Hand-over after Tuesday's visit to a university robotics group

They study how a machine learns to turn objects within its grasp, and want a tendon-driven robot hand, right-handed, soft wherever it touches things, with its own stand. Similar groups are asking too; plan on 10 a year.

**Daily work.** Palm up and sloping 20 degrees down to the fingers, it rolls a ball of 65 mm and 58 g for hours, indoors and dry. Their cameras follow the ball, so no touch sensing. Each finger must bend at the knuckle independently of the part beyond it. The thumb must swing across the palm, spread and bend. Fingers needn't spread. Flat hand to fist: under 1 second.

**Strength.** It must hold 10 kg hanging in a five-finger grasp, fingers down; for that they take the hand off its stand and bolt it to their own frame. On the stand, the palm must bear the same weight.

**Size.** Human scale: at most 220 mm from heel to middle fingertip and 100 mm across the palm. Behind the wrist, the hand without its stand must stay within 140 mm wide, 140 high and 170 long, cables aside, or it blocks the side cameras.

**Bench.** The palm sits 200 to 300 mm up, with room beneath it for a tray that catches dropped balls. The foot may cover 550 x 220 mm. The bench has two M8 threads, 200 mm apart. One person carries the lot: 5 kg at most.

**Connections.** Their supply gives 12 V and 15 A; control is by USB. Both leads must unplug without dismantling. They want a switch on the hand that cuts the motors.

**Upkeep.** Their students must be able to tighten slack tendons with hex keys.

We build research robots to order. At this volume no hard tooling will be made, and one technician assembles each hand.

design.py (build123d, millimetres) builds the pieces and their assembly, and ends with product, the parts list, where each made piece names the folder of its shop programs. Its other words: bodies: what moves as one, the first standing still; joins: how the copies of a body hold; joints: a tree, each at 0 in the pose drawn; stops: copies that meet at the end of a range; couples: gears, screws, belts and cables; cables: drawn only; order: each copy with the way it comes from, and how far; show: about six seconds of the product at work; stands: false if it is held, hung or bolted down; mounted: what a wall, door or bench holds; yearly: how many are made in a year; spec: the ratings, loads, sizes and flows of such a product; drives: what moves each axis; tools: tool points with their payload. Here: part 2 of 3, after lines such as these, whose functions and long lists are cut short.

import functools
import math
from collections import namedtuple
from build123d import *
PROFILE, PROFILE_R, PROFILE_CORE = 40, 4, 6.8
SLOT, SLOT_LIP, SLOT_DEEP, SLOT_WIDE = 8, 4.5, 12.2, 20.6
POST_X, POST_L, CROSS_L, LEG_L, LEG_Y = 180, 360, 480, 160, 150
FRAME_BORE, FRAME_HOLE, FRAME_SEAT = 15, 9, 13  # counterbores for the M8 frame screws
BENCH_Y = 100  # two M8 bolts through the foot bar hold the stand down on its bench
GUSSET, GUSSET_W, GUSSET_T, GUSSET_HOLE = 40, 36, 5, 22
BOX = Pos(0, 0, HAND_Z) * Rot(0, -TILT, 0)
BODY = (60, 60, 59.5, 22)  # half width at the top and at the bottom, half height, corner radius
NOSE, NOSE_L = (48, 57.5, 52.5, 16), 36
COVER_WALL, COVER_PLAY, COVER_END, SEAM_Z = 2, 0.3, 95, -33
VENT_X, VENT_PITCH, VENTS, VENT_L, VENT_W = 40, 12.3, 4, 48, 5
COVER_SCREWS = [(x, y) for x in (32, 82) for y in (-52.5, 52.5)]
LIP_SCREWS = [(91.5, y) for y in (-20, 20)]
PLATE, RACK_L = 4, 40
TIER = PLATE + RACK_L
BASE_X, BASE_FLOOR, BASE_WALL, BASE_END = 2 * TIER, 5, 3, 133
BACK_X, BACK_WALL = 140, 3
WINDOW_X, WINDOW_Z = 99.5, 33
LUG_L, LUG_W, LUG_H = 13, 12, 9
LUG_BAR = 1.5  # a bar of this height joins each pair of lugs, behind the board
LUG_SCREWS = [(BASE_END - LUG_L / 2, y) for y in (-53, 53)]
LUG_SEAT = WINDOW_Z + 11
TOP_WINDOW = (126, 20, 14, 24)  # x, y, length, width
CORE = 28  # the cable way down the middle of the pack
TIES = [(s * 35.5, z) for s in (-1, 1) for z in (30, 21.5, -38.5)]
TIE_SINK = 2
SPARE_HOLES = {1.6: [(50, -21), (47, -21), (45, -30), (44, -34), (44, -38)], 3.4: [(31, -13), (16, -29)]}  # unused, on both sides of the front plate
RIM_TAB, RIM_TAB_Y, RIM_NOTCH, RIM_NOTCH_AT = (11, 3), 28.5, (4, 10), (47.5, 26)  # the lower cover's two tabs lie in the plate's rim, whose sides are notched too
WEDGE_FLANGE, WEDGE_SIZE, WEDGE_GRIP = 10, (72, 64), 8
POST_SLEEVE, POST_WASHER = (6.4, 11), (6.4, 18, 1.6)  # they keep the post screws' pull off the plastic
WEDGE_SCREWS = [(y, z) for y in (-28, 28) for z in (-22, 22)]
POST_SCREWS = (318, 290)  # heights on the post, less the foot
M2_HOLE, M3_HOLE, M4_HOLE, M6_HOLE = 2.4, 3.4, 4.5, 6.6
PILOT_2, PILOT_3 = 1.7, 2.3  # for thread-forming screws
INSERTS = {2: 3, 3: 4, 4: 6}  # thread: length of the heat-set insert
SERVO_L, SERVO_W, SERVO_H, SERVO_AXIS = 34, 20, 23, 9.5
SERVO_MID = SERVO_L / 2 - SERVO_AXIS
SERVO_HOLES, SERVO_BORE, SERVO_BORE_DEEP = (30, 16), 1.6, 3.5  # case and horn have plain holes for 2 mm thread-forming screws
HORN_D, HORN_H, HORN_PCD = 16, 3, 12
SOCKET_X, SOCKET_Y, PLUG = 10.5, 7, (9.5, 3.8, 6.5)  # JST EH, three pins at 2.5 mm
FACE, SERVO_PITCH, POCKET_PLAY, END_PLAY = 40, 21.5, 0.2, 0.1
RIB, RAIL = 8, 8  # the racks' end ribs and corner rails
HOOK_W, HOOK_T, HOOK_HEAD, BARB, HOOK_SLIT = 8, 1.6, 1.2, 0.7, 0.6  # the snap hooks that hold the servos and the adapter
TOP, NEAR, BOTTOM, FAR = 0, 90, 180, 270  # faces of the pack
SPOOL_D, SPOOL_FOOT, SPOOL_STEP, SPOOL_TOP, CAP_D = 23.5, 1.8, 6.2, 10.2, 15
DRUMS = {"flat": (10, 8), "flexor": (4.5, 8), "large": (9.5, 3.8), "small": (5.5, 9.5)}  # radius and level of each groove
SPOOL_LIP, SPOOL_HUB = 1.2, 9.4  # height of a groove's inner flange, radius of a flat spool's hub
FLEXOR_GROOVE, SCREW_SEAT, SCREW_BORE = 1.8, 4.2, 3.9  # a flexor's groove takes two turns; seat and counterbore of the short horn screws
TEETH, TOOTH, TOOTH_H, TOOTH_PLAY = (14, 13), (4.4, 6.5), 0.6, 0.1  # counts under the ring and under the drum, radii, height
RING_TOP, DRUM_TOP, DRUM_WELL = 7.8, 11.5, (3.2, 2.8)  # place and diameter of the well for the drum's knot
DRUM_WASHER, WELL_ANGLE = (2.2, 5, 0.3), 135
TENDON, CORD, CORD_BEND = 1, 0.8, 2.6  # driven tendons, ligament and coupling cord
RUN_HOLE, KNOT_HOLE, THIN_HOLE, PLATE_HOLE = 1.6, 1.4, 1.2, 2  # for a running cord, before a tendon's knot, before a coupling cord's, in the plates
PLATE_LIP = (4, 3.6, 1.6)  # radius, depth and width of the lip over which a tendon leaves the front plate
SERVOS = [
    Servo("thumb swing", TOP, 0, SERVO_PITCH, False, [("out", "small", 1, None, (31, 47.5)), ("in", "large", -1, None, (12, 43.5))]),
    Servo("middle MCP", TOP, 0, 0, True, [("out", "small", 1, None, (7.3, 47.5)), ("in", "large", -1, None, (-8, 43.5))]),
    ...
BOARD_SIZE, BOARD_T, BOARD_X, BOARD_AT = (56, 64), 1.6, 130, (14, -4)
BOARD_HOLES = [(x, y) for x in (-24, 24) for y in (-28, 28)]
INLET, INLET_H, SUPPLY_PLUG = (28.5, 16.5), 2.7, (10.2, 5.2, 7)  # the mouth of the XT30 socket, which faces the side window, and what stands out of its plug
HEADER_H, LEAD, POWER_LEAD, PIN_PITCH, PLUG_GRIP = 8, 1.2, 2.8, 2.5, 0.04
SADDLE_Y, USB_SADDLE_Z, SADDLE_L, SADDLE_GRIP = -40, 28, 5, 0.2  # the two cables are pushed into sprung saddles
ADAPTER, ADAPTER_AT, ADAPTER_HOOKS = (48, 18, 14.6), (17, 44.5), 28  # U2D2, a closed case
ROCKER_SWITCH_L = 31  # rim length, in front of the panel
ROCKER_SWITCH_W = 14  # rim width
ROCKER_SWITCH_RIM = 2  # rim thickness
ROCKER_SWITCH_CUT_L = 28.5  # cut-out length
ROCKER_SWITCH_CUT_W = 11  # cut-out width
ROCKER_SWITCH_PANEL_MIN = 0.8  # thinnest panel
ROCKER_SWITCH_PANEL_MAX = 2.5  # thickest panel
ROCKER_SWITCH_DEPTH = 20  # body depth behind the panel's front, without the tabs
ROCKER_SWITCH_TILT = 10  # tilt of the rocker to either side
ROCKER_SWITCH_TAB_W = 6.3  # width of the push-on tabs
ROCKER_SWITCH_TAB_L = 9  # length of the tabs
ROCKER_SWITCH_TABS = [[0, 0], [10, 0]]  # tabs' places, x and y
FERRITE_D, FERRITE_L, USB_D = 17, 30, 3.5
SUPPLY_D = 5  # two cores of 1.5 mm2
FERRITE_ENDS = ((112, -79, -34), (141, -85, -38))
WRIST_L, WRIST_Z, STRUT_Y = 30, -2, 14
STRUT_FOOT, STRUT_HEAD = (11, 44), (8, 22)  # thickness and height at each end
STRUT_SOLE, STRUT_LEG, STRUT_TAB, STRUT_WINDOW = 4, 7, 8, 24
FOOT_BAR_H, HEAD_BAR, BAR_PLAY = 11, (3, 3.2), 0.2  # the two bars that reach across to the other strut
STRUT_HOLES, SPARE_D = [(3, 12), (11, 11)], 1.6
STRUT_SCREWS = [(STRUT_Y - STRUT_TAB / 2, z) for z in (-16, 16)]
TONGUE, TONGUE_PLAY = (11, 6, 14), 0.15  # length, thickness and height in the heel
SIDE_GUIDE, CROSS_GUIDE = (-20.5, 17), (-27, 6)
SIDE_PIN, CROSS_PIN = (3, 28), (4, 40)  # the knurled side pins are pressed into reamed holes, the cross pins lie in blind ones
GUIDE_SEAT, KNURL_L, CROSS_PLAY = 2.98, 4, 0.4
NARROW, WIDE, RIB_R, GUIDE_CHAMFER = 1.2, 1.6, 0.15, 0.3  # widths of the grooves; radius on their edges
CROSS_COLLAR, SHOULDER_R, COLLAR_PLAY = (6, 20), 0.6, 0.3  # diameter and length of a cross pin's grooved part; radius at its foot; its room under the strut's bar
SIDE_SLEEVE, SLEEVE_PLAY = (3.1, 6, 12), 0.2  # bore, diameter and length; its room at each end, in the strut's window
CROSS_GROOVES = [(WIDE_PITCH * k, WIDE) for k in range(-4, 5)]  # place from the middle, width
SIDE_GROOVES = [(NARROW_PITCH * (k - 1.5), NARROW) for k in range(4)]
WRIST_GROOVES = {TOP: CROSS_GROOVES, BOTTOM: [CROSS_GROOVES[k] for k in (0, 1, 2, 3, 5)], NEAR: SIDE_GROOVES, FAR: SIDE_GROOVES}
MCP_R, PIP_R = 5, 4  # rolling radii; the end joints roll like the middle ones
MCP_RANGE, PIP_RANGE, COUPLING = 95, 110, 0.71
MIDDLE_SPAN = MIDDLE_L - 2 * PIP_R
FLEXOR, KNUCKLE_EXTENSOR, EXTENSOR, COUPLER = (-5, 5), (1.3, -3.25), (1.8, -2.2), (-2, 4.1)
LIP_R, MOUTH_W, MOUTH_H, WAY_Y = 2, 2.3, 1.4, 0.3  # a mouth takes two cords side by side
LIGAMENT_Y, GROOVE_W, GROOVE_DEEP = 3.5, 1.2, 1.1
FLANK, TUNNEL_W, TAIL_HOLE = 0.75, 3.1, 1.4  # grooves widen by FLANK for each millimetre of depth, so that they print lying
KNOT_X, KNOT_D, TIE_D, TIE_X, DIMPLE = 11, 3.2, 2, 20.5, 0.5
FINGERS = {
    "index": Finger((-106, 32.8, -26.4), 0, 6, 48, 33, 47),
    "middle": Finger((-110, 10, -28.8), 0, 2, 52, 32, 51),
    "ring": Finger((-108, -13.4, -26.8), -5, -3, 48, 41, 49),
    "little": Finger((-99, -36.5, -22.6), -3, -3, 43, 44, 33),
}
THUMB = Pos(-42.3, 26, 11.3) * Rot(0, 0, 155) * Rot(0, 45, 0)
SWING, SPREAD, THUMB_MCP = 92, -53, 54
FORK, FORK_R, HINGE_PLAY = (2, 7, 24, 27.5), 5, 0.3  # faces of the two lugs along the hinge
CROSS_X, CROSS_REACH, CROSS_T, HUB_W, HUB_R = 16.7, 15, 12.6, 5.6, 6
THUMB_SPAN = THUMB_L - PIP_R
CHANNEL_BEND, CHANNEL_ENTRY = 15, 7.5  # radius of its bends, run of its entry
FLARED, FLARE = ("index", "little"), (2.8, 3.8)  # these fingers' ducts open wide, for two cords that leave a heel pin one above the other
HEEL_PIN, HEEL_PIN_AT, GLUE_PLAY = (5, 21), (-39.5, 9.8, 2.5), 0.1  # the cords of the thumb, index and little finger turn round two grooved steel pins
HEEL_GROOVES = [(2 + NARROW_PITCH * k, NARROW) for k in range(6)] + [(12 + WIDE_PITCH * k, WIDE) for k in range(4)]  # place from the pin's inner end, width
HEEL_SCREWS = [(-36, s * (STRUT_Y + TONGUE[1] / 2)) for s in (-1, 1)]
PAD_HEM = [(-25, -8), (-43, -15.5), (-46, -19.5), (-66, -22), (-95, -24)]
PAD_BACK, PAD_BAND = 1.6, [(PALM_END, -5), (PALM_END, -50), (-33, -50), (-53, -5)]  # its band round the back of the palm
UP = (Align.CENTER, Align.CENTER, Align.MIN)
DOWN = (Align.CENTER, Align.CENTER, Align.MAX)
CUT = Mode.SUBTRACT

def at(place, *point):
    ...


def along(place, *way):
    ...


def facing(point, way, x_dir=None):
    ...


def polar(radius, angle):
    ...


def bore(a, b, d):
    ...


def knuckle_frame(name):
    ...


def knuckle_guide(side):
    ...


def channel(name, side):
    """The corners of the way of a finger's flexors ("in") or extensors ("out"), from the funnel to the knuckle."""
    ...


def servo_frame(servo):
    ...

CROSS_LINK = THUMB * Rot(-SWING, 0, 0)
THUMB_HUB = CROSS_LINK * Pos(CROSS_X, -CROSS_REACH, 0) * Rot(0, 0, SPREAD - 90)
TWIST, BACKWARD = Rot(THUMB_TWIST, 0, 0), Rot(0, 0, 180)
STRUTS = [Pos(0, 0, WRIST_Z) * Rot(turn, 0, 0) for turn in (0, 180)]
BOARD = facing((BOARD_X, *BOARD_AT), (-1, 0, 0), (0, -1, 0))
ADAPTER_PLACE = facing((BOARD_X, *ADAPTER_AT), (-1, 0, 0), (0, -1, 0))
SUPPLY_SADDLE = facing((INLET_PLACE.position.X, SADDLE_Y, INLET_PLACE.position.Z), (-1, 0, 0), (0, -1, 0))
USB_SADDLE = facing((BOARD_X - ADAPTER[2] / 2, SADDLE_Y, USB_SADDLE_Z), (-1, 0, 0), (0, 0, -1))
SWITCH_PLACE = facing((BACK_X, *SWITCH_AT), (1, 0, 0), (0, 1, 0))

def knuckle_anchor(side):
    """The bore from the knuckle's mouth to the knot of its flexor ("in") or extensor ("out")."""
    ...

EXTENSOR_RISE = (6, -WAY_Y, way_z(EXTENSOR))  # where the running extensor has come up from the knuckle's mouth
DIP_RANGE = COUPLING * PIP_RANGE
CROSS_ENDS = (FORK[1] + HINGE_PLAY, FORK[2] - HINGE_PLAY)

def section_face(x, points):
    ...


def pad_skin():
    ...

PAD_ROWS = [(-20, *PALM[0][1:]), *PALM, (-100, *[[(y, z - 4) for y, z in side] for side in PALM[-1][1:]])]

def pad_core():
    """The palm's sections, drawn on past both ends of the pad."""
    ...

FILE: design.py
@functools.cache
def pad_underside():
    """All that lies below the pad's hem, except its band round the back of the palm."""
    with BuildPart() as band:
        rim = lambda y, z, s: [(y + s * 0.7, z - PAD_BACK), (y + s * 5, z + 2.7), (y + s * 5, z + 8)][::-s]
        loft([section_face(x, rim(*back[0], 1) + [(y, z - PAD_BACK) for y, z in back[1:-1]] + rim(*back[-1], -1)) for x, _, back in PAD_ROWS], ruled=True)
        with BuildSketch(Plane.XZ):
            Polygon(*PAD_BAND, align=None)
        extrude(amount=60, both=True, mode=Mode.INTERSECT)
    with BuildPart() as below:
        with BuildSketch(Plane.XZ):
            Polygon(*PAD_HEM[::-1], (PAD_HEM[0][0], -55), (PAD_HEM[-1][0], -55), align=None)
        extrude(amount=60, both=True)
        add(band.part, mode=CUT)
    return below.part


def make_palm_pad():
    with BuildPart() as pad:
        add(pad_skin())
        add(pad_underside(), mode=CUT)
        add(pad_core(), mode=CUT)
    return pad.part


# ---------------------------------------------------------------- Wrist
def make_wrist_strut():
    (t0, h0), (t1, h1) = STRUT_FOOT, STRUT_HEAD
    half = lambda x: h0 / 2 + (h0 - h1) / 2 * x / WRIST_L - STRUT_LEG
    with BuildPart() as strut:
        for x, t, h in ((0, t0, h0), (-WRIST_L, t1, h1)):
            with BuildSketch(Plane.YZ.offset(x)):
                with Locations((STRUT_Y + t / 2, 0)):
                    Rectangle(t, h)
        loft(ruled=True)
        fillet([e for e in strut.faces().sort_by(Axis.Y)[0].edges() if abs(e.center().Z) > 1], 1.4)  # the outer tendons pass here
        Box(2 * WRIST_L + 2, 2 * (STRUT_Y + t0 - 0.2), h0 - 1.2, mode=Mode.INTERSECT)  # a land at the foot's sharp edges
        with BuildSketch(Plane.XZ):
            Polygon(*[(x, s * half(x)) for x, s in ((-STRUT_SOLE, -1), (-STRUT_SOLE, 1), (-STRUT_WINDOW, 1), (-STRUT_WINDOW, -1))], align=None)
            fillet(vertices(), 2)
            with Locations((SIDE_GUIDE[0], 0)):  # two flat seats for the side guide sleeve
                Rectangle(SIDE_SLEEVE[1], h0, mode=CUT)
            with Locations((-STRUT_WINDOW, 0)):
                Rectangle(STRUT_WINDOW / 2, SIDE_SLEEVE[2] + 2 * SLEEVE_PLAY, align=(Align.MIN, Align.CENTER))
        extrude(amount=-40, mode=CUT)
        with BuildSketch(Plane.YZ):
            with Locations((STRUT_Y - STRUT_TAB / 2 + 1, 0)):
                RectangleRounded(STRUT_TAB + 2, h0 - 4, 1.5)
            with Locations((STRUT_Y - STRUT_TAB + 2, h0 / 2 - 2)):
                Rectangle(2 * (STRUT_Y - STRUT_TAB) + 2 - BAR_PLAY, FOOT_BAR_H, align=(Align.MAX, Align.MAX))
            with Locations(*STRUT_SCREWS):
                Circle(M3_HOLE / 2, mode=CUT)
            with Locations(*STRUT_HOLES):
                Circle(SPARE_D / 2, mode=CUT)
        extrude(amount=-STRUT_SOLE)
        with Locations((0.8 - WRIST_L, STRUT_Y + 2, h1 / 2)):  # clear of the heel, which bears on the head alone
            Box(HEAD_BAR[0], 2 * STRUT_Y + 2 - BAR_PLAY, HEAD_BAR[1], align=(Align.MIN, Align.MAX, Align.MAX))
        with Locations((-WRIST_L, STRUT_Y, 0)):  # the tongue
            Box(*TONGUE, align=(Align.MAX, Align.MIN, Align.CENTER))
        chamfer(strut.faces().sort_by(Axis.X)[0].edges(), 0.6)
        add(bore((*HEEL_SCREWS[1], -10), (*HEEL_SCREWS[1], 10), PILOT_3), mode=CUT)
        add(bore((*SIDE_GUIDE, -h0), (*SIDE_GUIDE, h0), GUIDE_SEAT), mode=CUT)
        add([bore((CROSS_GUIDE[0], 0, s * CROSS_GUIDE[1]), (CROSS_GUIDE[0], (CROSS_PIN[1] + CROSS_PLAY) / 2, s * CROSS_GUIDE[1]), CROSS_PIN[0] + CROSS_PLAY) for s in (-1, 1)], mode=CUT)
        add(bore(*[(CROSS_GUIDE[0], s * STRUT_Y, CROSS_GUIDE[1]) for s in (-1, 1)], CROSS_COLLAR[0] + 2 * COLLAR_PLAY), mode=CUT)
    return strut.part


def grooved(d, low, high, grooves):
    """A round guide along z, with half-round grooves whose edges are rounded."""
    with BuildPart() as guide:
        with BuildSketch(Plane.XZ):
            Polygon((0, low), (d / 2, low), (d / 2, high), (0, high), align=None)
            for place, width in grooves:
                with Locations((d / 2, place)):
                    Circle(width / 2, mode=CUT)
            rim = vertices().group_by(Axis.X)[-1].sort_by(Axis.Y)
            fillet(rim[1:-1], RIB_R)
            chamfer([rim[0], rim[-1]], GUIDE_CHAMFER)
        revolve(axis=Axis.Z)
    return guide.part


def make_cross_guide_pin():
    with BuildPart() as pin:
        Cylinder(CROSS_PIN[0] / 2, CROSS_PIN[1])
        chamfer(pin.edges().filter_by(GeomType.CIRCLE), GUIDE_CHAMFER)
        add(grooved(CROSS_COLLAR[0], -CROSS_COLLAR[1] / 2, CROSS_COLLAR[1] / 2, CROSS_GROOVES))
        fillet([e for e in pin.edges().filter_by(GeomType.CIRCLE) if abs(e.radius - CROSS_PIN[0] / 2) < 0.01 and abs(e.arc_center.Z) < CROSS_COLLAR[1] / 2 + 1], SHOULDER_R)
    return pin.part


def make_side_guide_sleeve():
    inner, d, length = SIDE_SLEEVE
    with BuildPart() as guide:
        add(grooved(d, -length / 2, length / 2, SIDE_GROOVES))
        with Locations(Plane.XY.offset(length / 2), Plane.YX.offset(length / 2)):
            CounterSinkHole(inner / 2, inner / 2 + GUIDE_CHAMFER, length, 90)
    return guide.part


def make_heel_pin():
    return grooved(HEEL_PIN[0], 0, HEEL_PIN[1], HEEL_GROOVES)


# ---------------------------------------------------------------- Motor box
def outline(x, sizes, inset=0.0):
    top, low, high, radius = (v - inset for v in sizes)
    with BuildSketch(Plane.YZ.offset(x)) as section:
        Polygon((-low, -high), (low, -high), (top, high), (-top, high), align=None)
        fillet(section.vertices(), radius)
    return section.sketch


def plate_hole(face, across, out):
    point = at(Rot(face, 0, 0), 0, across, out)
    return point.Y, point.Z


def wrist_groove(face, across):
    """Place and width of the groove in which a tendon passes the wrist."""
    holes = sorted(tendon[4][0] for servo in SERVOS if servo.face == face for tendon in servo.tendons)
    return WRIST_GROOVES[face][holes.index(across)]


def plate_lip():
    """Cut from a hole in the front plate toward +x, so that its cord leaves over a radius."""
    radius, deep, wide = PLATE_LIP
    with BuildPart() as lip:
        with BuildSketch(Plane.XZ):
            Rectangle(radius, deep, align=(Align.MIN, Align.MIN))
            with Locations((PLATE_HOLE / 2 - 0.1 + radius, deep)):
                Circle(radius, mode=CUT)
        extrude(amount=wide / 2, both=True)
    return lip.part


def rim_tabs(play=0.0):
    with BuildPart() as tabs:
        with BuildSketch(Plane.YZ):
            with Locations(*[(s * RIM_TAB_Y, COVER_WALL + RIM_TAB[1] + play - NOSE[2]) for s in (-1, 1)]):
                Rectangle(RIM_TAB[0] + 2 * play, RIM_TAB[1] + play + 1, align=(Align.CENTER, Align.MAX))
        extrude(amount=PLATE - (0 if play else 0.4))
    return tabs.part


def make_front_plate():
    holes, lip = [(servo.face, *tendon[4]) for servo in SERVOS for tendon in servo.tendons], plate_lip()
    with BuildPart() as plate:
        extrude(outline(0, NOSE, COVER_WALL + COVER_PLAY), amount=PLATE)
        with BuildSketch(Plane.YZ):
            with Locations(*[plate_hole(*hole) for hole in holes]):
                Circle(PLATE_HOLE / 2)
            for d, places in SPARE_HOLES.items():
                with Locations(*[(s * y, z) for y, z in places for s in (-1, 1)]):
                    Circle(d / 2)
            with Locations(*[(s * RIM_NOTCH_AT[0], RIM_NOTCH_AT[1]) for s in (-1, 1)]):
                RectangleRounded(*RIM_NOTCH, 0.8)
        extrude(amount=PLATE, mode=CUT)
        add(rim_tabs(COVER_PLAY), mode=CUT)
        add([lip.moved(Rot(face, 0, 0) * facing((0, across, out), (1, 0, 0), (0, wrist_groove(face, across)[0] - across, 10 - out))) for face, across, out in holes], mode=CUT)
        with Locations(facing((0, 0, 0), (-1, 0, 0), (0, -1, 0))):
            with Locations(*TIES):
                CounterBoreHole(M3_HOLE / 2, 3, TIE_SINK, PLATE + 1)
            with Locations(*[(s * y, z + WRIST_Z) for y, z in STRUT_SCREWS for s in (-1, 1)]):
                Hole(2, PLATE + 1)
    return plate.part


def make_middle_plate():
    holes = [plate_hole(servo.face, t[3], FACE + DRUMS["flat"][1]) for servo in SERVOS for t in servo.tendons if servo.tier]
    with BuildPart() as plate:
        with BuildSketch(Plane.YZ):
            RectangleRounded(104, 104, 18)
            RectangleRounded(CORE, CORE, 4, mode=CUT)
            with Locations(*holes):
                Circle(PLATE_HOLE / 2 + 0.2, mode=CUT)
            with Locations(*TIES):
                Circle(M3_HOLE / 2, mode=CUT)
        extrude(amount=PLATE)
    return plate.part


def hook(height):
    """A snap hook that stands on the origin, and catches a part of that height which lies toward -x."""
    catch = height + END_PLAY
    with BuildPart() as arm:
        with BuildSketch(Plane.XZ):
            Polygon((0, 0), (HOOK_T, 0), (HOOK_T, catch + HOOK_HEAD), (0, catch + HOOK_HEAD), (-BARB, catch + 0.2), (-BARB, catch), (0, catch), align=None)
        extrude(amount=HOOK_W / 2, both=True)
    return arm.part


def rack(tier):
    """Two ribs with a pocket, an end wall and a snap hook for each end of each servo, joined by four rails round the tie bolts."""
    seats = [Rot(servo.face, 0, 0) * Pos(RACK_L / 2, servo.across, FACE - SERVO_H) for servo in SERVOS if servo.tier == tier]
    long, wide = SERVO_L + 2 * END_PLAY, SERVO_W + 2 * POCKET_PLAY
    edge, wall, catch = TIES[-1][0] + RAIL / 2, (RACK_L - long) / 2, hook(SERVO_H)
    rails = [(TIES[0][1] - TIES[1][1] + RAIL, (TIES[0][1] + TIES[1][1]) / 2), (RAIL - 0.6, TIES[2][1])]  # height, place
    with BuildPart() as frame:
        with BuildSketch(Plane.YZ, Plane.YZ.offset(RACK_L - RIB)):
            RectangleRounded(2 * edge - 4, 2 * (FACE - 6), 3)
            RectangleRounded(CORE, CORE, 4, mode=CUT)
            with Locations(*[(s * (edge - 6), TIES[2][1] + 4) for s in (-1, 1)]):
                Rectangle(8, 8)
        extrude(amount=RIB)
        with BuildSketch(Plane.YZ):
            for h, z in rails:
                with Locations(*[(s * TIES[-1][0], z) for s in (-1, 1)]):
                    RectangleRounded(RAIL - 0.6, h, 1.5)
        extrude(amount=RACK_L)
        with Locations(*seats):
            with GridLocations(RACK_L - wall, 1, 2, 1):
                Box(wall, SERVO_W + 2, SERVO_H, align=UP)
        with Locations(*seats):
            Box(long, wide, SERVO_H + 5, align=UP, mode=CUT)
            Box(RACK_L, HOOK_W + 2 * HOOK_SLIT, SERVO_H + 5, align=UP, mode=CUT)
        with Locations(*seats):
            with PolarLocations(long / 2, 2):
                add(catch)
        add([bore((0, y, z), (RACK_L, y, z), M3_HOLE) for y, z in TIES], mode=CUT)
        if not tier:  # room for the tips of the struts' screws
            add([bore((0, s * y, z + WRIST_Z), (2, s * y, z + WRIST_Z), 3.6) for y, z in STRUT_SCREWS for s in (-1, 1)], mode=CUT)
        else:  # the rear rack has inserts at both ends
            add([bore((x, y, z), (x + INSERTS[3] + 1.5, y, z), 4) for y, z in TIES for x in (0, RACK_L - INSERTS[3] - 1.5)], mode=CUT)
    return frame.part


def make_front_rack():
    return rack(0)


def make_rear_rack():
    return rack(1)


def spool_blank(low, high, flange, drum):
    """A drum with one groove, whose inner flank slopes so that it prints on its outer face."""
    radius, level = DRUMS[drum]
    lip, floor = radius + SPOOL_LIP, level + 0.5 - (FLEXOR_GROOVE if drum == "flexor" else TENDON)
    hub = {"flat": [(SPOOL_HUB, low), (SPOOL_HUB, level - 4.2), (lip, level - 2.2), (lip, floor - FLANK * SPOOL_LIP)],
           "flexor": [(SPOOL_HUB, low), (SPOOL_HUB, floor - FLANK * (SPOOL_HUB - radius))]}.get(drum, [(lip, low), (lip, floor - FLANK * SPOOL_LIP)])
    with BuildPart() as spool:
        with BuildSketch(Plane.XZ):
            Polygon((0, low), *hub, (radius, floor), (radius, level + 0.5), (flange, level + 0.9), (flange, high), (0, high), align=None)
        revolve(axis=Axis.Z)
        # Every tendon ends in a knot in a well, behind a bore of its own
        if drum == "small":
            well, way = Vector(*polar(DRUM_WELL[0], WELL_ANGLE), level), Vector(polar(flange, WELL_ANGLE + 90))
            add([bore(well - way, well + way, KNOT_HOLE), bore(well - Vector(0, 0, 1), (well.X, well.Y, high), DRUM_WELL[1])], mode=CUT)
        else:
            well, angle = ((0, 0), 90) if drum == "flexor" else (polar(radius - 2.6, WELL_ANGLE), WELL_ANGLE)
            add(bore((*well, level), (*polar(flange, angle), level), KNOT_HOLE), mode=CUT)
            add(bore((*well, low if drum == "large" else level - 1.2), (*well, high), KNOT_D), mode=CUT)
    return spool.part


def horn_spool(high, drum, seat=SCREW_SEAT):
    with BuildPart() as spool:
        add(spool_blank(SPOOL_FOOT, high, SPOOL_D / 2, drum))
        Cylinder(HORN_D / 2 + 0.15, HORN_H, align=UP, mode=CUT)  # pilot on the horn
        with Locations((0, 0, high)):
            with PolarLocations(HORN_PCD / 2, 2):
                CounterBoreHole(M2_HOLE / 2, SCREW_BORE / 2, high - seat, high)
    return spool.part


def make_flat_spool():
    return horn_spool(SPOOL_TOP, "flat", SPOOL_TOP - 2)


def make_flexor_spool():
    return horn_spool(SPOOL_TOP, "flexor")


def teeth(count, level, play=0.0):
    """A crown of square-sided teeth that hangs from level; with play, the recesses for it."""
    corners = [(r, s * (r * math.tan(math.pi / 2 / count) + play - TOOTH_PLAY / 2)) for r, s in ((TOOTH[0] - play, 1), (TOOTH[0] - play, -1), (TOOTH[1] + play, -1), (TOOTH[1] + play, 1))]
    with BuildPart() as crown:
        with BuildSketch(Plane.XY.offset(level)):
            with PolarLocations(0, count):
                Polygon(*corners, align=None)
        extrude(amount=-TOOTH_H - play)
    return crown.part


def make_base_spool():
    with BuildPart() as spool:
        add(horn_spool(SPOOL_STEP, "large"))
        add(teeth(TEETH[0], SPOOL_STEP, TOOTH_PLAY), mode=CUT)
        Cylinder(1.5, SPOOL_STEP, align=UP, mode=CUT)  # for the insert of the drum's screw
    return spool.part


def make_vernier_ring():
    with BuildPart() as vernier:
        add([ring(M2_HOLE, CAP_D, SPOOL_STEP, RING_TOP), teeth(TEETH[0], SPOOL_STEP)])
        add(teeth(TEETH[1], RING_TOP, TOOTH_PLAY), mode=CUT)
    return vernier.part


def make_tension_drum():
    with BuildPart() as drum:
        add([spool_blank(RING_TOP, DRUM_TOP, CAP_D / 2, "small"), teeth(TEETH[1], RING_TOP)])
        Cylinder(M2_HOLE / 2, DRUM_TOP, align=UP, mode=CUT)
    return drum.part


@functools.cache
def cover_body(inset):
    blend = lambda t: [a + (b - a) * (1 - (1 - t) ** 2) for a, b in zip(NOSE, BODY)]
    with BuildPart() as body:
        loft([outline(NOSE_L * t, blend(t), inset) for t in (0, 0.25, 0.5, 0.75, 1)])
        extrude(outline(NOSE_L, BODY, inset), amount=COVER_END - NOSE_L)
    return body.part


def cover(side):
    """The part of the shell above (1) or below (-1) the seam, with the bosses that screw the two together."""
    with BuildPart() as bosses:
        with BuildSketch(Plane.XY.offset(SEAM_Z)):
            for x, y in COVER_SCREWS:
                with Locations((x, y + math.copysign(4, y))):
                    SlotOverall(17, 9, rotation=90)
        extrude(amount=7 if side > 0 else -30)
        add(cover_body(COVER_WALL / 2), mode=Mode.INTERSECT)
    with BuildPart() as shell:
        add(cover_body(0))
        add(cover_body(COVER_WALL), mode=CUT)
        split(bisect_by=Plane.XY.offset(SEAM_Z), keep=Keep.TOP if side > 0 else Keep.BOTTOM)
        add(bosses.part)
    return shell.part


def make_upper_cover():
    with BuildPart() as shell:
        add(cover(1))
        with BuildSketch(Plane.XZ):
            with Locations(*[(VENT_X + k * VENT_PITCH, 0) for k in range(VENTS)]):
                SlotOverall(VENT_L, VENT_W, rotation=90)
        extrude(amount=BODY[0] + 1, both=True, mode=CUT)
        with Locations(*[(x, y, SEAM_Z) for x, y in COVER_SCREWS]):
            Cylinder(2, INSERTS[3] + 1.5, align=UP, mode=CUT)
    return shell.part


def make_lower_cover():
    with BuildPart() as shell:
        add([cover(-1), rim_tabs()])
        with Locations(*[(x, y, SEAM_Z - 4) for x, y in COVER_SCREWS]):
            Cylinder(M3_HOLE / 2, 10, mode=CUT)
            Cylinder(3, 30, align=DOWN, mode=CUT)
        with Locations(*[(x, y, -BODY[2]) for x, y in LIP_SCREWS]):
            Cylinder(M3_HOLE / 2, 10, mode=CUT)
    return shell.part


LIP = COVER_WALL + 0.1


def make_base():
    with BuildPart() as base:
        extrude(outline(BASE_X, BODY, LIP), amount=COVER_END - BASE_X)
        extrude(outline(COVER_END, BODY), amount=BASE_END - COVER_END)
        extrude(outline(BASE_X + BASE_FLOOR, BODY, LIP + BASE_WALL), amount=BASE_END, mode=CUT)
        extrude(outline(WINDOW_X - 1, BODY, BASE_WALL), amount=BASE_END, mode=CUT)
        with BuildPart(mode=Mode.PRIVATE) as corners:  # seats for the back plate's screws
            for s in (-1, 1):
                with Locations(*[(x, y + math.copysign(1, y), s * (WINDOW_Z + 15)) for x, y in LUG_SCREWS]):
                    Box(LUG_L, LUG_W + 2, 30)
            extrude(outline(COVER_END, BODY, 1), amount=BASE_END, mode=Mode.INTERSECT)
        add(corners.part)
        with Locations(*[(BASE_X + 4, y, LIP - BODY[2] + 0.5) for _, y in LIP_SCREWS]):
            Box(8, 9, 6.5, align=UP)
        with Locations(((WINDOW_X + BASE_END + 1) / 2, 0, 0)):
            Box(BASE_END + 1 - WINDOW_X, 2 * BODY[0] + 2, 2 * WINDOW_Z, mode=CUT)
        with Locations((TOP_WINDOW[0] + 0.5, TOP_WINDOW[1], BODY[2])):
            Box(TOP_WINDOW[2] + 1, TOP_WINDOW[3], 10, mode=CUT)
        for s in (-1, 1):
            for x, y in LUG_SCREWS:
                add(bore((x, y, 0), (x, y, s * LUG_SEAT), M3_HOLE), mode=CUT)
                with BuildSketch(Plane.XY.offset(s * LUG_SEAT)):  # the screw's recess, open to the corner
                    with Locations((x, y + math.copysign(5, y))):
                        SlotOverall(18, 8, rotation=90)
                extrude(amount=s * 20, mode=CUT)
        with BuildSketch(Plane.YZ.offset(BASE_X)):
            RectangleRounded(CORE + 16, CORE + 16, 8)
            with Locations(*TIES):
                Circle(M3_HOLE / 2)
        extrude(amount=BASE_FLOOR, mode=CUT)
        with Locations(*[(x, y, LIP - BODY[2]) for x, y in LIP_SCREWS]):
            Cylinder(2, INSERTS[3] + 1.5, align=UP, mode=CUT)
    return base.part


NUT_SEAT = WINDOW_Z - LUG_H + 2.6


def saddle(d, height):
    """A fork that a cable of diameter d, which lies along x, is pushed into."""
    gap = 0.8 * d
    with BuildPart() as fork:
        with BuildSketch(Plane.YZ):
            Polygon((gap / 2, -height), (gap / 2 + HOOK_T, -height), (gap / 2 + HOOK_T, d / 2 + 1), (gap / 2 + 0.7, d / 2 + 1), (gap / 2, d / 2), align=None)
            mirror(about=Plane.YZ)
            Circle((d - SADDLE_GRIP) / 2, mode=CUT)
        extrude(amount=SADDLE_L / 2, both=True)
    return fork.part


def adapter_cradle(deep):
    """Two seats with end walls, and four snap hooks that stand on a pad."""
    pad, (long, wide, high) = BASE_END - BOARD_X, ADAPTER
    catch = hook(pad + high)
    with BuildPart() as cradle:
        with Locations((0, 0, -pad)):
            Box(ADAPTER_HOOKS + HOOK_W + 2, wide + 7, deep - pad, align=DOWN)
        with Locations((0, 0, -deep)):
            with GridLocations(long - 2, 1, 2, 1):
                Box(8, wide - 6, deep + 3, align=UP)
        Box(long + 2 * POCKET_PLAY, wide, high, align=UP, mode=CUT)
        with Locations(*[Pos(x * ADAPTER_HOOKS / 2, s * (wide / 2 + END_PLAY), -pad) * Rot(0, 0, s * 90) for x in (-1, 1) for s in (-1, 1)]):
            add(catch)
    return cradle.part

def make_back_plate():
    floor = BACK_X - BACK_WALL
    posts = [at(BOARD, *p, 0) for p in BOARD_HOLES]
    with BuildPart() as plate:
        extrude(outline(BASE_END, BODY), amount=BACK_X - BASE_END)
        chamfer(plate.faces().sort_by(Axis.X)[-1].edges(), 0.6)
        extrude(outline(BASE_END, BODY, 4), amount=floor - BASE_END, mode=CUT)
        with BuildSketch(Plane.YZ.offset(BASE_END)):  # ribs from the wedge's screws to the lugs
            with Locations(*[(0, s * (WINDOW_Z - LUG_H / 2 - 2)) for s in (-1, 1)]):
                Rectangle(2 * BODY[0] - 6, LUG_H + 4)
            with Locations(*WEDGE_SCREWS):
                Circle(5.5)
        extrude(amount=floor - BASE_END)
        add([bore((floor, p.Y, p.Z), p, 7) for p in posts])
        add([saddle(SUPPLY_D, floor - SUPPLY_SADDLE.position.X).moved(SUPPLY_SADDLE), saddle(USB_D, BASE_END - USB_SADDLE.position.X).moved(USB_SADDLE)])
        add(adapter_cradle(floor - BOARD_X).moved(ADAPTER_PLACE))
        for s in (-1, 1):
            with Locations((BASE_END - LUG_BAR / 2, 0, s * (WINDOW_Z - LUG_H / 2 - 0.05))):
                Box(LUG_BAR, 2 * BODY[0], LUG_H - 0.1)
            for x, y in LUG_SCREWS:
                with Locations((x, math.copysign(BODY[0] - LUG_W / 2, y), s * (WINDOW_Z - LUG_H / 2 - 0.05))):
                    Box(LUG_L, LUG_W, LUG_H - 0.1)
                add(bore((x, y, 0), (x, y, s * WINDOW_Z), M3_HOLE), mode=CUT)
                with BuildSketch(Plane((x, y, s * NUT_SEAT), (1, 0, 0), (0, 0, -s))):
                    RegularPolygon(2.85, 6, major_radius=False)
                extrude(amount=5, mode=CUT)
        add([bore((BACK_X - 1, p.Y, p.Z), p, PILOT_3) for p in posts], mode=CUT)
        add([bore((BASE_END - LUG_BAR, y, z), (BACK_X, y, z), 5) for y, z in WEDGE_SCREWS], mode=CUT)
        with Locations(SWITCH_PLACE):
            Box(ROCKER_SWITCH_CUT_L + 0.2, ROCKER_SWITCH_CUT_W, 10, mode=CUT)
        with Locations(SWITCH_PLACE * Pos(0, 0, -ROCKER_SWITCH_PANEL_MAX)):
            Box(ROCKER_SWITCH_L + 3, ROCKER_SWITCH_W + 1, 5, align=DOWN, mode=CUT)
    return plate.part


POST_FACE = BOX.inverse() * facing((POST_X - PROFILE / 2, 0, PROFILE), (-1, 0, 0), (0, 0, 1))


def make_tilt_wedge():
    with BuildPart() as wedge:
        with BuildSketch(Plane.YZ.offset(BACK_X)):
            RectangleRounded(*WEDGE_SIZE, 6)
            with Locations(*WEDGE_SCREWS):
                Circle(M4_HOLE / 2, mode=CUT)
        extrude(amount=WEDGE_FLANGE)
        with BuildSketch(Plane.YZ.offset(BACK_X + WEDGE_FLANGE)):
            RectangleRounded(PROFILE - 2, WEDGE_SIZE[1], 3)
        extrude(amount=50)
        split(bisect_by=Plane(POST_FACE), keep=Keep.TOP)
        for height in POST_SCREWS:
            with Locations(POST_FACE * Pos(height, 0, WEDGE_GRIP)):
                Cylinder(POST_SLEEVE[1] / 2 + 0.1, 2 * WEDGE_GRIP + 2, mode=CUT)
                Cylinder(POST_WASHER[1] / 2 + 0.5, 50, align=UP, mode=CUT)
    return wedge.part


def make_distribution_board():
    with BuildPart() as board:
        with BuildSketch():
            RectangleRounded(*BOARD_SIZE, 2)
            with Locations(*BOARD_HOLES):
                Circle(1.6, mode=CUT)
        extrude(amount=BOARD_T)
    return board.part


# ---------------------------------------------------------------- Stand
def profile_side():
    """One slot of the profile's outline, on its +y side."""
    h, lip, floor, wide = PROFILE / 2, PROFILE / 2 - SLOT_LIP, PROFILE / 2 - SLOT_DEEP, SLOT_WIDE / 2
    half = [(SLOT / 2 + 0.6, h), (SLOT / 2, h - 0.6), (SLOT / 2, lip), (wide, lip), (wide, lip - 3.5), (wide - lip + 3.5 + floor, floor)]
    return half + [(-x, y) for x, y in half[::-1]]


VOID, VOID_AT = 5.6, 15  # the hollows in the profile's corners


def profile(length):
    with BuildPart() as bar:
        with BuildSketch():
            RectangleRounded(PROFILE, PROFILE, PROFILE_R)
            for turn in range(0, 360, 90):
                Polygon(*profile_side(), align=None, rotation=turn, mode=CUT)
            Circle(PROFILE_CORE / 2, mode=CUT)
            with GridLocations(2 * VOID_AT, 2 * VOID_AT, 2, 2):
                RectangleRounded(VOID, VOID, 1.5, mode=CUT)
        extrude(amount=length)
    return bar.part


FRAME_THREAD = 24


def tapped_profile(length):
    with BuildPart() as bar:
        add(profile(length))
        Cylinder(4, FRAME_THREAD, align=UP, mode=CUT)  # M8
    return bar.part


def make_post():
    return tapped_profile(POST_L)


def make_foot_leg():
    return tapped_profile(LEG_L)


FRAME_SCREWS = [((0, -1, 0), CROSS_L / 2), *[((1, 0, 0), CROSS_L / 2 + s * LEG_Y) for s in (-1, 1)]]  # side and place along the bar
FOOT_HOLES = FRAME_SCREWS + [((0, 1, 0), CROSS_L / 2 + s * BENCH_Y) for s in (-1, 1)]


def make_foot_bar():
    with BuildPart() as bar:
        add(profile(CROSS_L))
        for side, z in FOOT_HOLES:
            with Locations(facing(Vector(side) * (PROFILE / 2) + Vector(0, 0, z), side)):
                CounterBoreHole(FRAME_HOLE / 2, FRAME_BORE / 2, FRAME_SEAT, PROFILE)
    return bar.part


# ---------------------------------------------------------------- Bought parts
def ligament(radius):
    middle = radius - GROOVE_DEEP + CORD / 2 + 0.08
    slant = math.degrees(math.asin(middle / radius))
    with BuildPart() as cord:
        with BuildSketch(Plane.XZ):
            with Locations((0, 0), (2 * radius, 0)):
                Circle(middle + CORD / 2)
            with Locations((radius, 0)):
                for s in (-1, 1):
                    Rectangle(1.6 * math.sqrt(radius**2 - middle**2), CORD - 0.1, rotation=s * slant)
            with Locations((0, 0), (2 * radius, 0)):
                Circle(middle - CORD / 2, mode=CUT)
        extrude(amount=CORD / 2 + 0.1, both=True)
    return cord.part


def make_servo_case():
    with BuildPart() as case:
        with BuildSketch():
            with Locations((SERVO_MID, 0)):
                RectangleRounded(SERVO_L, SERVO_W, 1.5)
        extrude(amount=-SERVO_H)
        with Locations((SERVO_MID, 0, 0), (SERVO_MID, 0, SERVO_BORE_DEEP - SERVO_H)):
            with GridLocations(*SERVO_HOLES, 2, 2):
                Cylinder(SERVO_BORE / 2, SERVO_BORE_DEEP, align=DOWN, mode=CUT)
        with Locations(*[(SOCKET_X, s * SOCKET_Y, -SERVO_H) for s in (-1, 1)]):
            Box(PLUG[0], PLUG[1] - PLUG_GRIP, PLUG[2], align=UP, mode=CUT)
        Cylinder(3, 4, align=DOWN, mode=CUT)
    return case.part


def make_servo_horn():
    with BuildPart() as horn:
        with Locations((0, 0, 0.1)):
            Cylinder(HORN_D / 2, HORN_H - 0.1, align=UP)
            Cylinder(2.95, 4, align=DOWN)
        with PolarLocations(HORN_PCD / 2, 4):
            Cylinder(SERVO_BORE / 2, HORN_H, align=UP, mode=CUT)
        with Locations((0, 0, HORN_H)):  # the horn's own screw lies sunk here
            Cylinder(2.5, 0.4, align=DOWN, mode=CUT)
    return horn.part


def make_bus_plug():
    with BuildPart() as plug:
        Box(*PLUG, align=UP)
        with GridLocations(PIN_PITCH, 1, 3, 1):
            Box(1.9, 2.4, 2, align=UP, mode=CUT)
    return plug.part


def make_usb_adapter():
    with BuildPart() as adapter:
        with BuildSketch():
            RectangleRounded(*ADAPTER[:2], 2)
        extrude(amount=ADAPTER[2])
        with Locations((ADAPTER[0] / 2, 0, ADAPTER[2] / 2)):  # micro-B socket
            Box(5, 6.85, 1.8 - PLUG_GRIP, align=(Align.MAX, Align.CENTER, Align.CENTER), mode=CUT)
        with Locations(facing((0, -ADAPTER[1] / 2, ADAPTER[2] / 2), (0, 1, 0), (1, 0, 0))):  # bus socket
            Box(PLUG[0], PLUG[1] - PLUG_GRIP, PLUG[2], align=UP, mode=CUT)
    return adapter.part


def make_usb_plug():
    with BuildPart() as plug:
        Box(6.85, 1.8, 5, align=UP)
        with BuildSketch():
            RectangleRounded(10.6, 7, 2)
        extrude(amount=-11)
        with Locations((0, 0, -11)):
            Cone(USB_D / 2 + 0.4, USB_D / 2 + 1.2, 6, align=DOWN)
    return plug.part


def make_supply_plug():
    with BuildPart() as plug:  # XT30, as far as it stands out of its socket, with its boot
        with BuildSketch():
            RectangleRounded(*SUPPLY_PLUG[:2], 1.2)
        extrude(amount=SUPPLY_PLUG[2])
        with Locations((0, 0, SUPPLY_PLUG[2])):
            Cone(SUPPLY_D / 2 + 1.2, SUPPLY_D / 2 + 0.6, 8, align=UP)
        Cylinder(SUPPLY_D / 2 - 0.5, SUPPLY_PLUG[2] + 8, align=UP, mode=CUT)
    return plug.part


def make_rocker_switch_housing():
    with BuildPart() as housing:
        with Locations((0, 0, ROCKER_SWITCH_RIM / 2)):
            Box(ROCKER_SWITCH_L, ROCKER_SWITCH_W, ROCKER_SWITCH_RIM)
        fillet(housing.edges().filter_by(Axis.Z), 1)
        chamfer(housing.faces().sort_by(Axis.Z)[-1].edges(), 0.5)
        with Locations((0, 0, -ROCKER_SWITCH_DEPTH / 2)):
            Box(ROCKER_SWITCH_CUT_L - 0.3, ROCKER_SWITCH_CUT_W - 0.3, ROCKER_SWITCH_DEPTH)
        with BuildSketch(Plane.XZ):  # snap wedges at both ends; their slopes take every panel thickness
            end = ROCKER_SWITCH_CUT_L / 2 - 0.2
            Polygon((end, -ROCKER_SWITCH_PANEL_MIN), (end + 0.75, -ROCKER_SWITCH_PANEL_MAX - 0.4), (end, -ROCKER_SWITCH_DEPTH * 0.65), align=None)
            mirror(about=Plane.YZ)
        extrude(amount=ROCKER_SWITCH_CUT_W * 0.22, both=True)
        with Locations((0, 0, -2.5 - ROCKER_SWITCH_L / 10)):  # well for the rocker
            Box(ROCKER_SWITCH_CUT_L - 2.3, ROCKER_SWITCH_CUT_W - 1.7, ROCKER_SWITCH_L, align=(Align.CENTER, Align.CENTER, Align.MIN), mode=Mode.SUBTRACT)
        with Locations(Location((0, 0, ROCKER_SWITCH_RIM / 2), (90, 0, 0))):
            Cylinder(0.65, ROCKER_SWITCH_CUT_W - 0.8, mode=Mode.SUBTRACT)  # the rocker's pivots snap in here
        with Locations(*[(x, y, -ROCKER_SWITCH_DEPTH - ROCKER_SWITCH_TAB_L / 2) for x, y in ROCKER_SWITCH_TABS]):
            Box(0.8, ROCKER_SWITCH_TAB_W, ROCKER_SWITCH_TAB_L)
        with Locations(*[Location((x, y, -ROCKER_SWITCH_DEPTH - ROCKER_SWITCH_TAB_L * 0.6), (0, 90, 0)) for x, y in ROCKER_SWITCH_TABS]):
            Cylinder(ROCKER_SWITCH_TAB_W / 7, 2, mode=Mode.SUBTRACT)
    return housing.part


def make_rocker_switch_rocker():
    r, slope = ROCKER_SWITCH_CUT_L / 2 - 1.3, math.tan(math.radians(ROCKER_SWITCH_TILT))
    top = ROCKER_SWITCH_RIM / 2 + 0.3  # height of the V's bottom above the pivot
    with BuildPart() as level:
        with BuildSketch(Plane.XZ):
            Circle(r)
            Polygon((0, top), (r, top + r * slope), (r, -2), (-r, -2), (-r, top + r * slope), align=None, mode=Mode.INTERSECT)
        extrude(amount=ROCKER_SWITCH_CUT_W / 2 - 1, both=True)
        with Locations(Location((0, 0, 0), (90, 0, 0))):
            Cylinder(0.6, ROCKER_SWITCH_CUT_W - 0.9)
        with BuildSketch(Plane(Location((0.55 * r, 0, top + 0.55 * r * slope), (0, -ROCKER_SWITCH_TILT, 0)))):
            Rectangle(r * 0.4, 0.6)  # I: on
        extrude(amount=-0.2, mode=Mode.SUBTRACT)
        with BuildSketch(Plane(Location((-0.55 * r, 0, top + 0.55 * r * slope), (0, ROCKER_SWITCH_TILT, 0)))):
            Circle(r * 0.2)  # O: off
            Circle(r * 0.2 - 0.5, mode=Mode.SUBTRACT)
        extrude(amount=-0.2, mode=Mode.SUBTRACT)
    with BuildPart() as rocker:
        with Locations(Location((0, 0, ROCKER_SWITCH_RIM / 2), (0, -ROCKER_SWITCH_TILT, 0))):
            add(level.part)
    return rocker.part


def make_ferrite():
    with BuildPart() as ferrite:
        Cylinder(FERRITE_D / 2, FERRITE_L, align=UP)
        fillet(ferrite.edges().filter_by(GeomType.CIRCLE), 2)
        with Locations(*[(0, 0, FERRITE_L / 2 + 3 * k) for k in (-1.5, -0.5, 0.5, 1.5)]):
            Torus(FERRITE_D / 2, 0.7, mode=CUT)
        with Locations(*[(0, 0, FERRITE_L / 2 + s * 9) for s in (-1, 1)]):  # the windows of its catches
            with PolarLocations(FERRITE_D / 2, 4):
                Box(2.4, 3.5, 2.5, mode=CUT)
        Cylinder(SUPPLY_D / 2 + 0.1, FERRITE_L, align=UP, mode=CUT)
    return ferrite.part


def make_gusset():
    with BuildPart() as gusset:
        with BuildSketch(Plane.XZ):
            Polygon((0, 0), (GUSSET, 0), (GUSSET, GUSSET_T), (GUSSET_T, GUSSET), (0, GUSSET), align=None)
        extrude(amount=GUSSET_W / 2, both=True)
        with Locations((GUSSET_T, 0, GUSSET_T)):
            Box(GUSSET, GUSSET_W - 6, GUSSET, align=(Align.MIN, Align.CENTER, Align.MIN), mode=CUT)
        add([bore((GUSSET_HOLE, 0, 0), (GUSSET_HOLE, 0, GUSSET_T), M6_HOLE), bore((0, 0, GUSSET_HOLE), (GUSSET_T, 0, GUSSET_HOLE), M6_HOLE)], mode=CUT)
    return gusset.part


def make_slot_nut():
    with BuildPart() as nut:
        with BuildSketch(Plane.YZ.offset(-8)):
            Polygon((-6.75, 0), (-6.75, -4), (-4.35, -6.4), (4.35, -6.4), (6.75, -4), (6.75, 0), (3.9, 0), (3.9, 1.2), (-3.9, 1.2), (-3.9, 0), align=None)
        extrude(amount=22)
        with Locations((11.5, 0, -5.9)):
            Sphere(1.75)
        Cylinder(3, 20, mode=CUT)
    return nut.part


HEADS = {2: (3.8, 2, 1.5), 3: (5.5, 3, 2.5), 4: (7, 4, 3), 6: (10, 6, 5), 8: (13, 8, 6)}  # ISO 4762: diameter, height, key


def cap_screw(d, length):
    head, high, key = HEADS[d]
    with BuildPart() as screw:
        Cylinder(head / 2, high, align=UP)
        chamfer(screw.edges().sort_by(Axis.Z)[-1], high / 10)
        Cylinder(d / 2, length, align=DOWN)
        with BuildSketch(Plane.XY.offset(high)):
            RegularPolygon(key / 2, 6, major_radius=False)
        extrude(amount=-0.55 * high, mode=CUT)
    return screw.part


def make_lip_screw():
    with BuildPart() as screw:  # ISO 7380 M3 x 6
        with BuildSketch(Plane.XZ):
            with BuildLine():
                Polyline((1.2, 1.65), (0, 1.65), (0, -6), (1.5, -6), (1.5, 0), (2.85, 0), (2.85, 0.25))
                RadiusArc((2.85, 0.25), (1.2, 1.65), -3)
            make_face()
        revolve(axis=Axis.Z)
        with BuildSketch(Plane.XY.offset(1.65)):
            RegularPolygon(1, 6, major_radius=False)
        extrude(amount=-1.1, mode=CUT)
    return screw.part


def horn_screw(length):
    with BuildPart() as screw:  # pan head, thread-forming, 2 mm
        Cylinder(1.75, 1.3, align=UP)
        fillet(screw.edges().sort_by(Axis.Z)[-1], 0.5)
        Cylinder(1, length, align=DOWN)
        with BuildSketch(Plane.XY.offset(1.3)):
            RegularPolygon(0.85, 6)
        extrude(amount=-0.8, mode=CUT)
    return screw.part


def tapping_screw(d, length):
    head, high = 5.5, 2.4
    with BuildPart() as screw:
        with BuildSketch(Plane.XZ):
            Polygon((0, -length), (0.1 * d, -length), (d / 2, 0.8 * d - length), (d / 2, 0), (head / 2, 0), (head / 2, 0.55 * high), (head / 3, high), (0, high), align=None)
        revolve(axis=Axis.Z)
        with Locations((0, 0, high)):
            Box(head / 2, d / 5, high, mode=CUT)
            Box(d / 5, head / 2, high, mode=CUT)
    return screw.part


def ring(inner, outer, low, high):
    with BuildPart() as part:
        with BuildSketch(Plane.XY.offset(low)):
            Circle(outer / 2)
            Circle(inner / 2, mode=CUT)
        extrude(amount=high - low)
    return part.part


def insert(d):
    return ring(d, d + 1, -INSERTS[d], 0)


def make_nut():
    with BuildPart() as nut:
        with BuildSketch():
            RegularPolygon(2.75, 6, major_radius=False)
            Circle(1.5, mode=CUT)
        extrude(amount=2.4)
    return nut.part


def dowel(d, length):
    with BuildPart() as pin:
        Cylinder(d / 2, length, align=UP)
        chamfer(pin.edges().filter_by(GeomType.CIRCLE), 0.3)
    return pin.part


def make_side_guide_pin():
    with BuildPart() as pin:
        add(dowel(*SIDE_PIN))
        with BuildSketch(Plane.XY.offset(SIDE_PIN[1])):  # straight knurl
            with PolarLocations(SIDE_PIN[0] / 2, 12):
                Rectangle(0.3, 0.3, rotation=45)
        extrude(amount=-KNURL_L, mode=CUT)
    return pin.part


# ---------------------------------------------------------------- Where everything stands (in the box's frame)
Roll = namedtuple("Roll", "name on moves radius angle limit base link bone")


def rolling(name, on, moves, base, radius, angle, limit):
    """A rolling joint: two parallel hinges, one on each roller's axis, which turn half the angle each."""
    link = base * Rot(0, -angle / 2, 0)
    return Roll(name, on, moves, radius, angle, limit, base, link, link * Pos(2 * radius, 0, 0) * Rot(0, -angle / 2, 0))


def outer_joints(digit, names, on, base, angle):
    first = rolling(f"{digit} {names[0]}", on, f"{digit} middle", base, PIP_R, angle, PIP_RANGE)
    return first, rolling(f"{digit} {names[1]}", first.moves, f"{digit} tip", first.bone * Pos(MIDDLE_SPAN, 0, 0), PIP_R, COUPLING * angle, DIP_RANGE)


KNUCKLES = {name: rolling(f"{name} MCP", "frame", f"{name} proximal", knuckle_frame(name), MCP_R, f.mcp, MCP_RANGE) for name, f in FINGERS.items()}
OUTER = {name: outer_joints(name, ("PIP", "DIP"), KNUCKLES[name].moves, KNUCKLES[name].bone * Pos(f.length - MCP_R - PIP_R, 0, 0), f.pip) for name, f in FINGERS.items()}
OUTER["thumb"] = outer_joints("thumb", ("MCP", "IP"), "thumb base", THUMB_HUB * TWIST * Pos(THUMB_SPAN, 0, 0), THUMB_MCP)
SMALL_ROLLS = [roll for pair in OUTER.values() for roll in pair]
ROLLS = [*KNUCKLES.values(), *SMALL_ROLLS]
PROXIMAL = {"index": ("Finger proximal bone-1", "Proximal sleeve-1"), "middle": ("Long finger proximal bone-1", "Long proximal sleeve-1"),
            "ring": ("Finger proximal bone-2", "Proximal sleeve-2"), "little": ("Short finger proximal bone-1", "Short proximal sleeve-1")}

FRAMES = [servo_frame(servo) for servo in SERVOS]
STEPPED = [k for k, servo in enumerate(SERVOS) if len(servo.tendons) == 2]
FLAT, FLEXORS = ([k for k, servo in enumerate(SERVOS) if servo.tendons[0][1] == drum] for drum in ("flat", "flexor"))
HORN_SCREWS = [(s * HORN_PCD / 2, 0) for s in (-1, 1)]
SWING_BUSHES = [CROSS_LINK * facing((x, 0, 0), (way, 0, 0)) for x, way in zip(CROSS_ENDS, (1, -1))]
SWING_AXLE_L, SPREAD_AXLE_L = FORK[2] - FORK[0], CROSS_T - INSERTS[2]
SWING_PIN, SWING_INSERT = THUMB * facing((FORK[0], 0, 0), (-1, 0, 0)), THUMB * facing((FORK[2], 0, 0), (-1, 0, 0))
SPREAD_PIN, SPREAD_INSERT = (CROSS_LINK * facing((CROSS_X, -CROSS_REACH, s * CROSS_T / 2), (0, 0, s)) for s in (1, -1))
STRUT_SEATS = [strut * facing((-STRUT_SOLE, y, z), (-1, 0, 0)) for strut in STRUTS for y, z in STRUT_SCREWS]
LUG_SEATS = [facing((x, y, s * LUG_SEAT), (0, 0, s), (1, 0, 0)) for s in (-1, 1) for x, y in LUG_SCREWS]
COVER_SEATS = [facing((x, y, SEAM_Z), (0, 0, -1)) for x, y in COVER_SCREWS]
LIP_SEATS = [facing((x, y, LIP - BODY[2]), (0, 0, -1)) for x, y in LIP_SCREWS]
WEDGE_SEATS = [facing((BACK_X, y, z), (1, 0, 0)) for y, z in WEDGE_SCREWS]
USB_PLUG = ADAPTER_PLACE * facing((ADAPTER[0] / 2, 0, ADAPTER[2] / 2), (-1, 0, 0), (0, 1, 0))
ADAPTER_PLUG = ADAPTER_PLACE * facing((0, -ADAPTER[1] / 2, ADAPTER[2] / 2), (0, 1, 0), (1, 0, 0))
FERRITE = facing(FERRITE_ENDS[0], Vector(FERRITE_ENDS[1]) - Vector(FERRITE_ENDS[0]))

# The stand, in the room's frame
FOOT_BAR = facing((POST_X, CROSS_L / 2, PROFILE / 2), (0, -1, 0), (1, 0, 0))
FOOT_SEATS = [FOOT_BAR * facing(Vector(side) * (PROFILE / 2 - FRAME_SEAT) + Vector(0, 0, z), side) for side, z in FRAME_SCREWS]
GUSSETS = [facing((POST_X, s * PROFILE / 2, PROFILE), (0, 0, 1), (0, s, 0)) for s in (1, -1)]
GUSSET_SEATS = [place * seat for place in GUSSETS for seat in (Pos(GUSSET_HOLE, 0, 0), facing((0, 0, GUSSET_HOLE), (1, 0, 0), (0, 0, 1)))]
POST_SEATS = [BOX * POST_FACE * Pos(height, 0, 0) for height in POST_SCREWS]


# ---------------------------------------------------------------- Tendons and cables
def spot(body, point, way):
    return [body, [round(v, 2) for v in at(BOX, *point)], [round(v, 3) for v in along(BOX, *Vector(way).normalized())]]


def taut(nodes, radius=CORD_BEND):
    """A line drawn straight from node to node, each (body, point), with its corners rounded."""
    points = [Vector(p) for _, p in nodes]
    runs = [b - a for a, b in zip(points, points[1:])]
    through = [spot(nodes[0][0], points[0], runs[0])]
    for k in range(1, len(nodes) - 1):
        before, after, turn = runs[k - 1], runs[k], runs[k - 1].get_angle(runs[k])
        room = min(before.length * (0.95 if k == 1 else 0.48), after.length * (0.95 if k == len(nodes) - 2 else 0.48))
        back = min(max(radius * math.tan(math.radians(turn / 2)), 0.6), room)
        if turn < 1:
            through.append(spot(nodes[k][0], points[k], after))
        else:
            through += [spot(nodes[k][0], points[k] - before.normalized() * back, before), spot(nodes[k][0], points[k] + after.normalized() * back, after)]
    return through + [spot(nodes[-1][0], points[-1], runs[-1])]


def hanging(rows):
    """A loose cable through points; a row of six numbers gives its direction there too."""
    points = [Vector(row[:3]) for row in rows]
    way = lambda k: (points[k + 1] - points[k]).normalized() + (points[k] - points[k - 1]).normalized()
    return [spot("frame", points[k], row[3:] or way(k)) for k, row in enumerate(rows)]


def tangent_angle(place, point, radius, sense):
    local = at(place.inverse(), *point)
    return math.degrees(math.atan2(local.Y, local.X) + sense * math.acos(min(radius / math.hypot(local.X, local.Y), 1)))


def wrap(body, place, lane, radius, sense, a, b):
    """The corners of a cord that comes from a, runs round the z axis of place at height lane, and goes on to b."""
    start = tangent_angle(place, a, radius, sense)
    angle = sense * (tangent_angle(place, b, radius, -sense) - start) % 360
    if angle > 300:
        return []
    count = math.ceil(angle / 65)
    step = angle / count
    return [(body, at(place, *polar(radius / math.cos(math.radians(step / 2)), start + sense * step * (k + 0.5)), lane)) for k in range(count)]


def in_groove(place, d, groove, sense, a, b):
    """The corners of a cord from a to b round a guide of diameter d. It comes and goes along the flanks of its groove until it is clear of the ribs."""
    lane, width = groove
    radius, play = (d - width + TENDON) / 2 + 0.1, (width - TENDON) / 2 + RIB_R
    corners = wrap("frame", place, lane, radius, sense, a, b)

    def at_rib(corner, far):
        near, far = (at(place.inverse(), *p) for p in (corner, far))
        run = math.sqrt(near.X**2 + near.Y**2 - radius**2) + width
        point = near + (far - near) * run / math.hypot(far.X - near.X, far.Y - near.Y)
        return "frame", at(place, point.X, point.Y, min(max(point.Z, lane - play), lane + play))

    return [at_rib(corners[0][1], a), *corners, at_rib(corners[-1][1], b)]


def from_spool(k, tendon, goal):
    """From the drum through the plates, across the wrist and round a guide pin into the heel."""
    servo, (_, drum, side, middle, (across, out)) = SERVOS[k], tendon
    face, (radius, level) = Rot(servo.face, 0, 0), DRUMS[drum]
    way = [at(face, TIER + PLATE / 2, middle, FACE + level)] if servo.tier else []
    way += [at(face, PLATE + 1, across, out), at(face, 1, across, out)]
    radius += TENDON / 2
    start = at(FRAMES[k], *polar(radius, tangent_angle(FRAMES[k], way[0], radius, -side)), level)
    (x, reach), d = (CROSS_GUIDE, CROSS_COLLAR[0]) if servo.face in (TOP, BOTTOM) else (SIDE_GUIDE, SIDE_SLEEVE[1])
    guide = Pos(0, 0, WRIST_Z) * face * facing((x, 0, reach), (0, 1, 0), (1, 0, 0))
    return [(f"{servo.job} spool", start), *[("frame", p) for p in way], *in_groove(guide, d, wrist_groove(servo.face, across), 1, way[-1], goal)]


def cross_joint(roll, guide, y):
    """A cord across a rolling joint, from lip to lip."""
    x, z = guide[0] + (LIP_R + TENDON / 2) * math.tan(math.radians(roll.angle / 4)), guide[1]
    a, b = at(roll.base, x, y, z), at(roll.bone, -x, y, z)
    return [(roll.on, a), *([(f"{roll.name} ligaments", (a + b) / 2)] if z > 0 else []), (roll.moves, b)]


LANE = TENDON / 2  # two cords run side by side in one way
DUCT_LANE, DUCT_RISE, DUCT_LIP = 0.65, 0.3, 1.8  # where they enter the palm's wider ducts: aside, up or down in a flared one, before the bend of a plain one


def outer_part(digit, side):
    """The flexor ends in the middle bone, the extensor in the tip bone."""
    first, last = OUTER[digit]
    if side == "in":
        return cross_joint(first, FLEXOR, 0) + [(first.moves, at(first.bone, KNOT_X, 0, FLEXOR[1]))]
    return cross_joint(first, EXTENSOR, -LANE) + cross_joint(last, EXTENSOR, 0) + [(last.moves, at(last.bone, KNOT_X, 0, EXTENSOR[1]))]


def finger_part(job, side):
    name, part = job.split()
    knuckle, y = KNUCKLES[name], LANE if (part == "MCP") == (side == "out") else -LANE
    start, entry, root, _ = channel(name, side)
    before, after = (root - entry).normalized(), along(knuckle.base, 1, 0, 0)
    half = CHANNEL_BEND * math.tan(math.radians(before.get_angle(after) / 4))
    aside = Vector(0, 0, 1).cross(before).normalized() * math.copysign(DUCT_LANE, y)
    if name in FLARED:
        entry += Vector(0, 0, DUCT_RISE if part == "flexor" or (part, side) == ("MCP", "out") else -DUCT_RISE)
    else:
        entry += (start - entry).normalized() * DUCT_LIP
    way = [entry + aside, root - before * half * 1.03 + aside, root + after * half * 1.03 + along(knuckle.base, 0, y, 0)]
    nodes = [("frame", p) for p in way] + cross_joint(knuckle, knuckle_guide(side), y)
    if part == "MCP":
        return nodes + [(knuckle.moves, at(knuckle.bone, *p)) for p in knuckle_anchor(side)]
    return nodes + ([(knuckle.moves, at(knuckle.bone, *EXTENSOR_RISE))] if side == "out" else []) + outer_part(name, side)
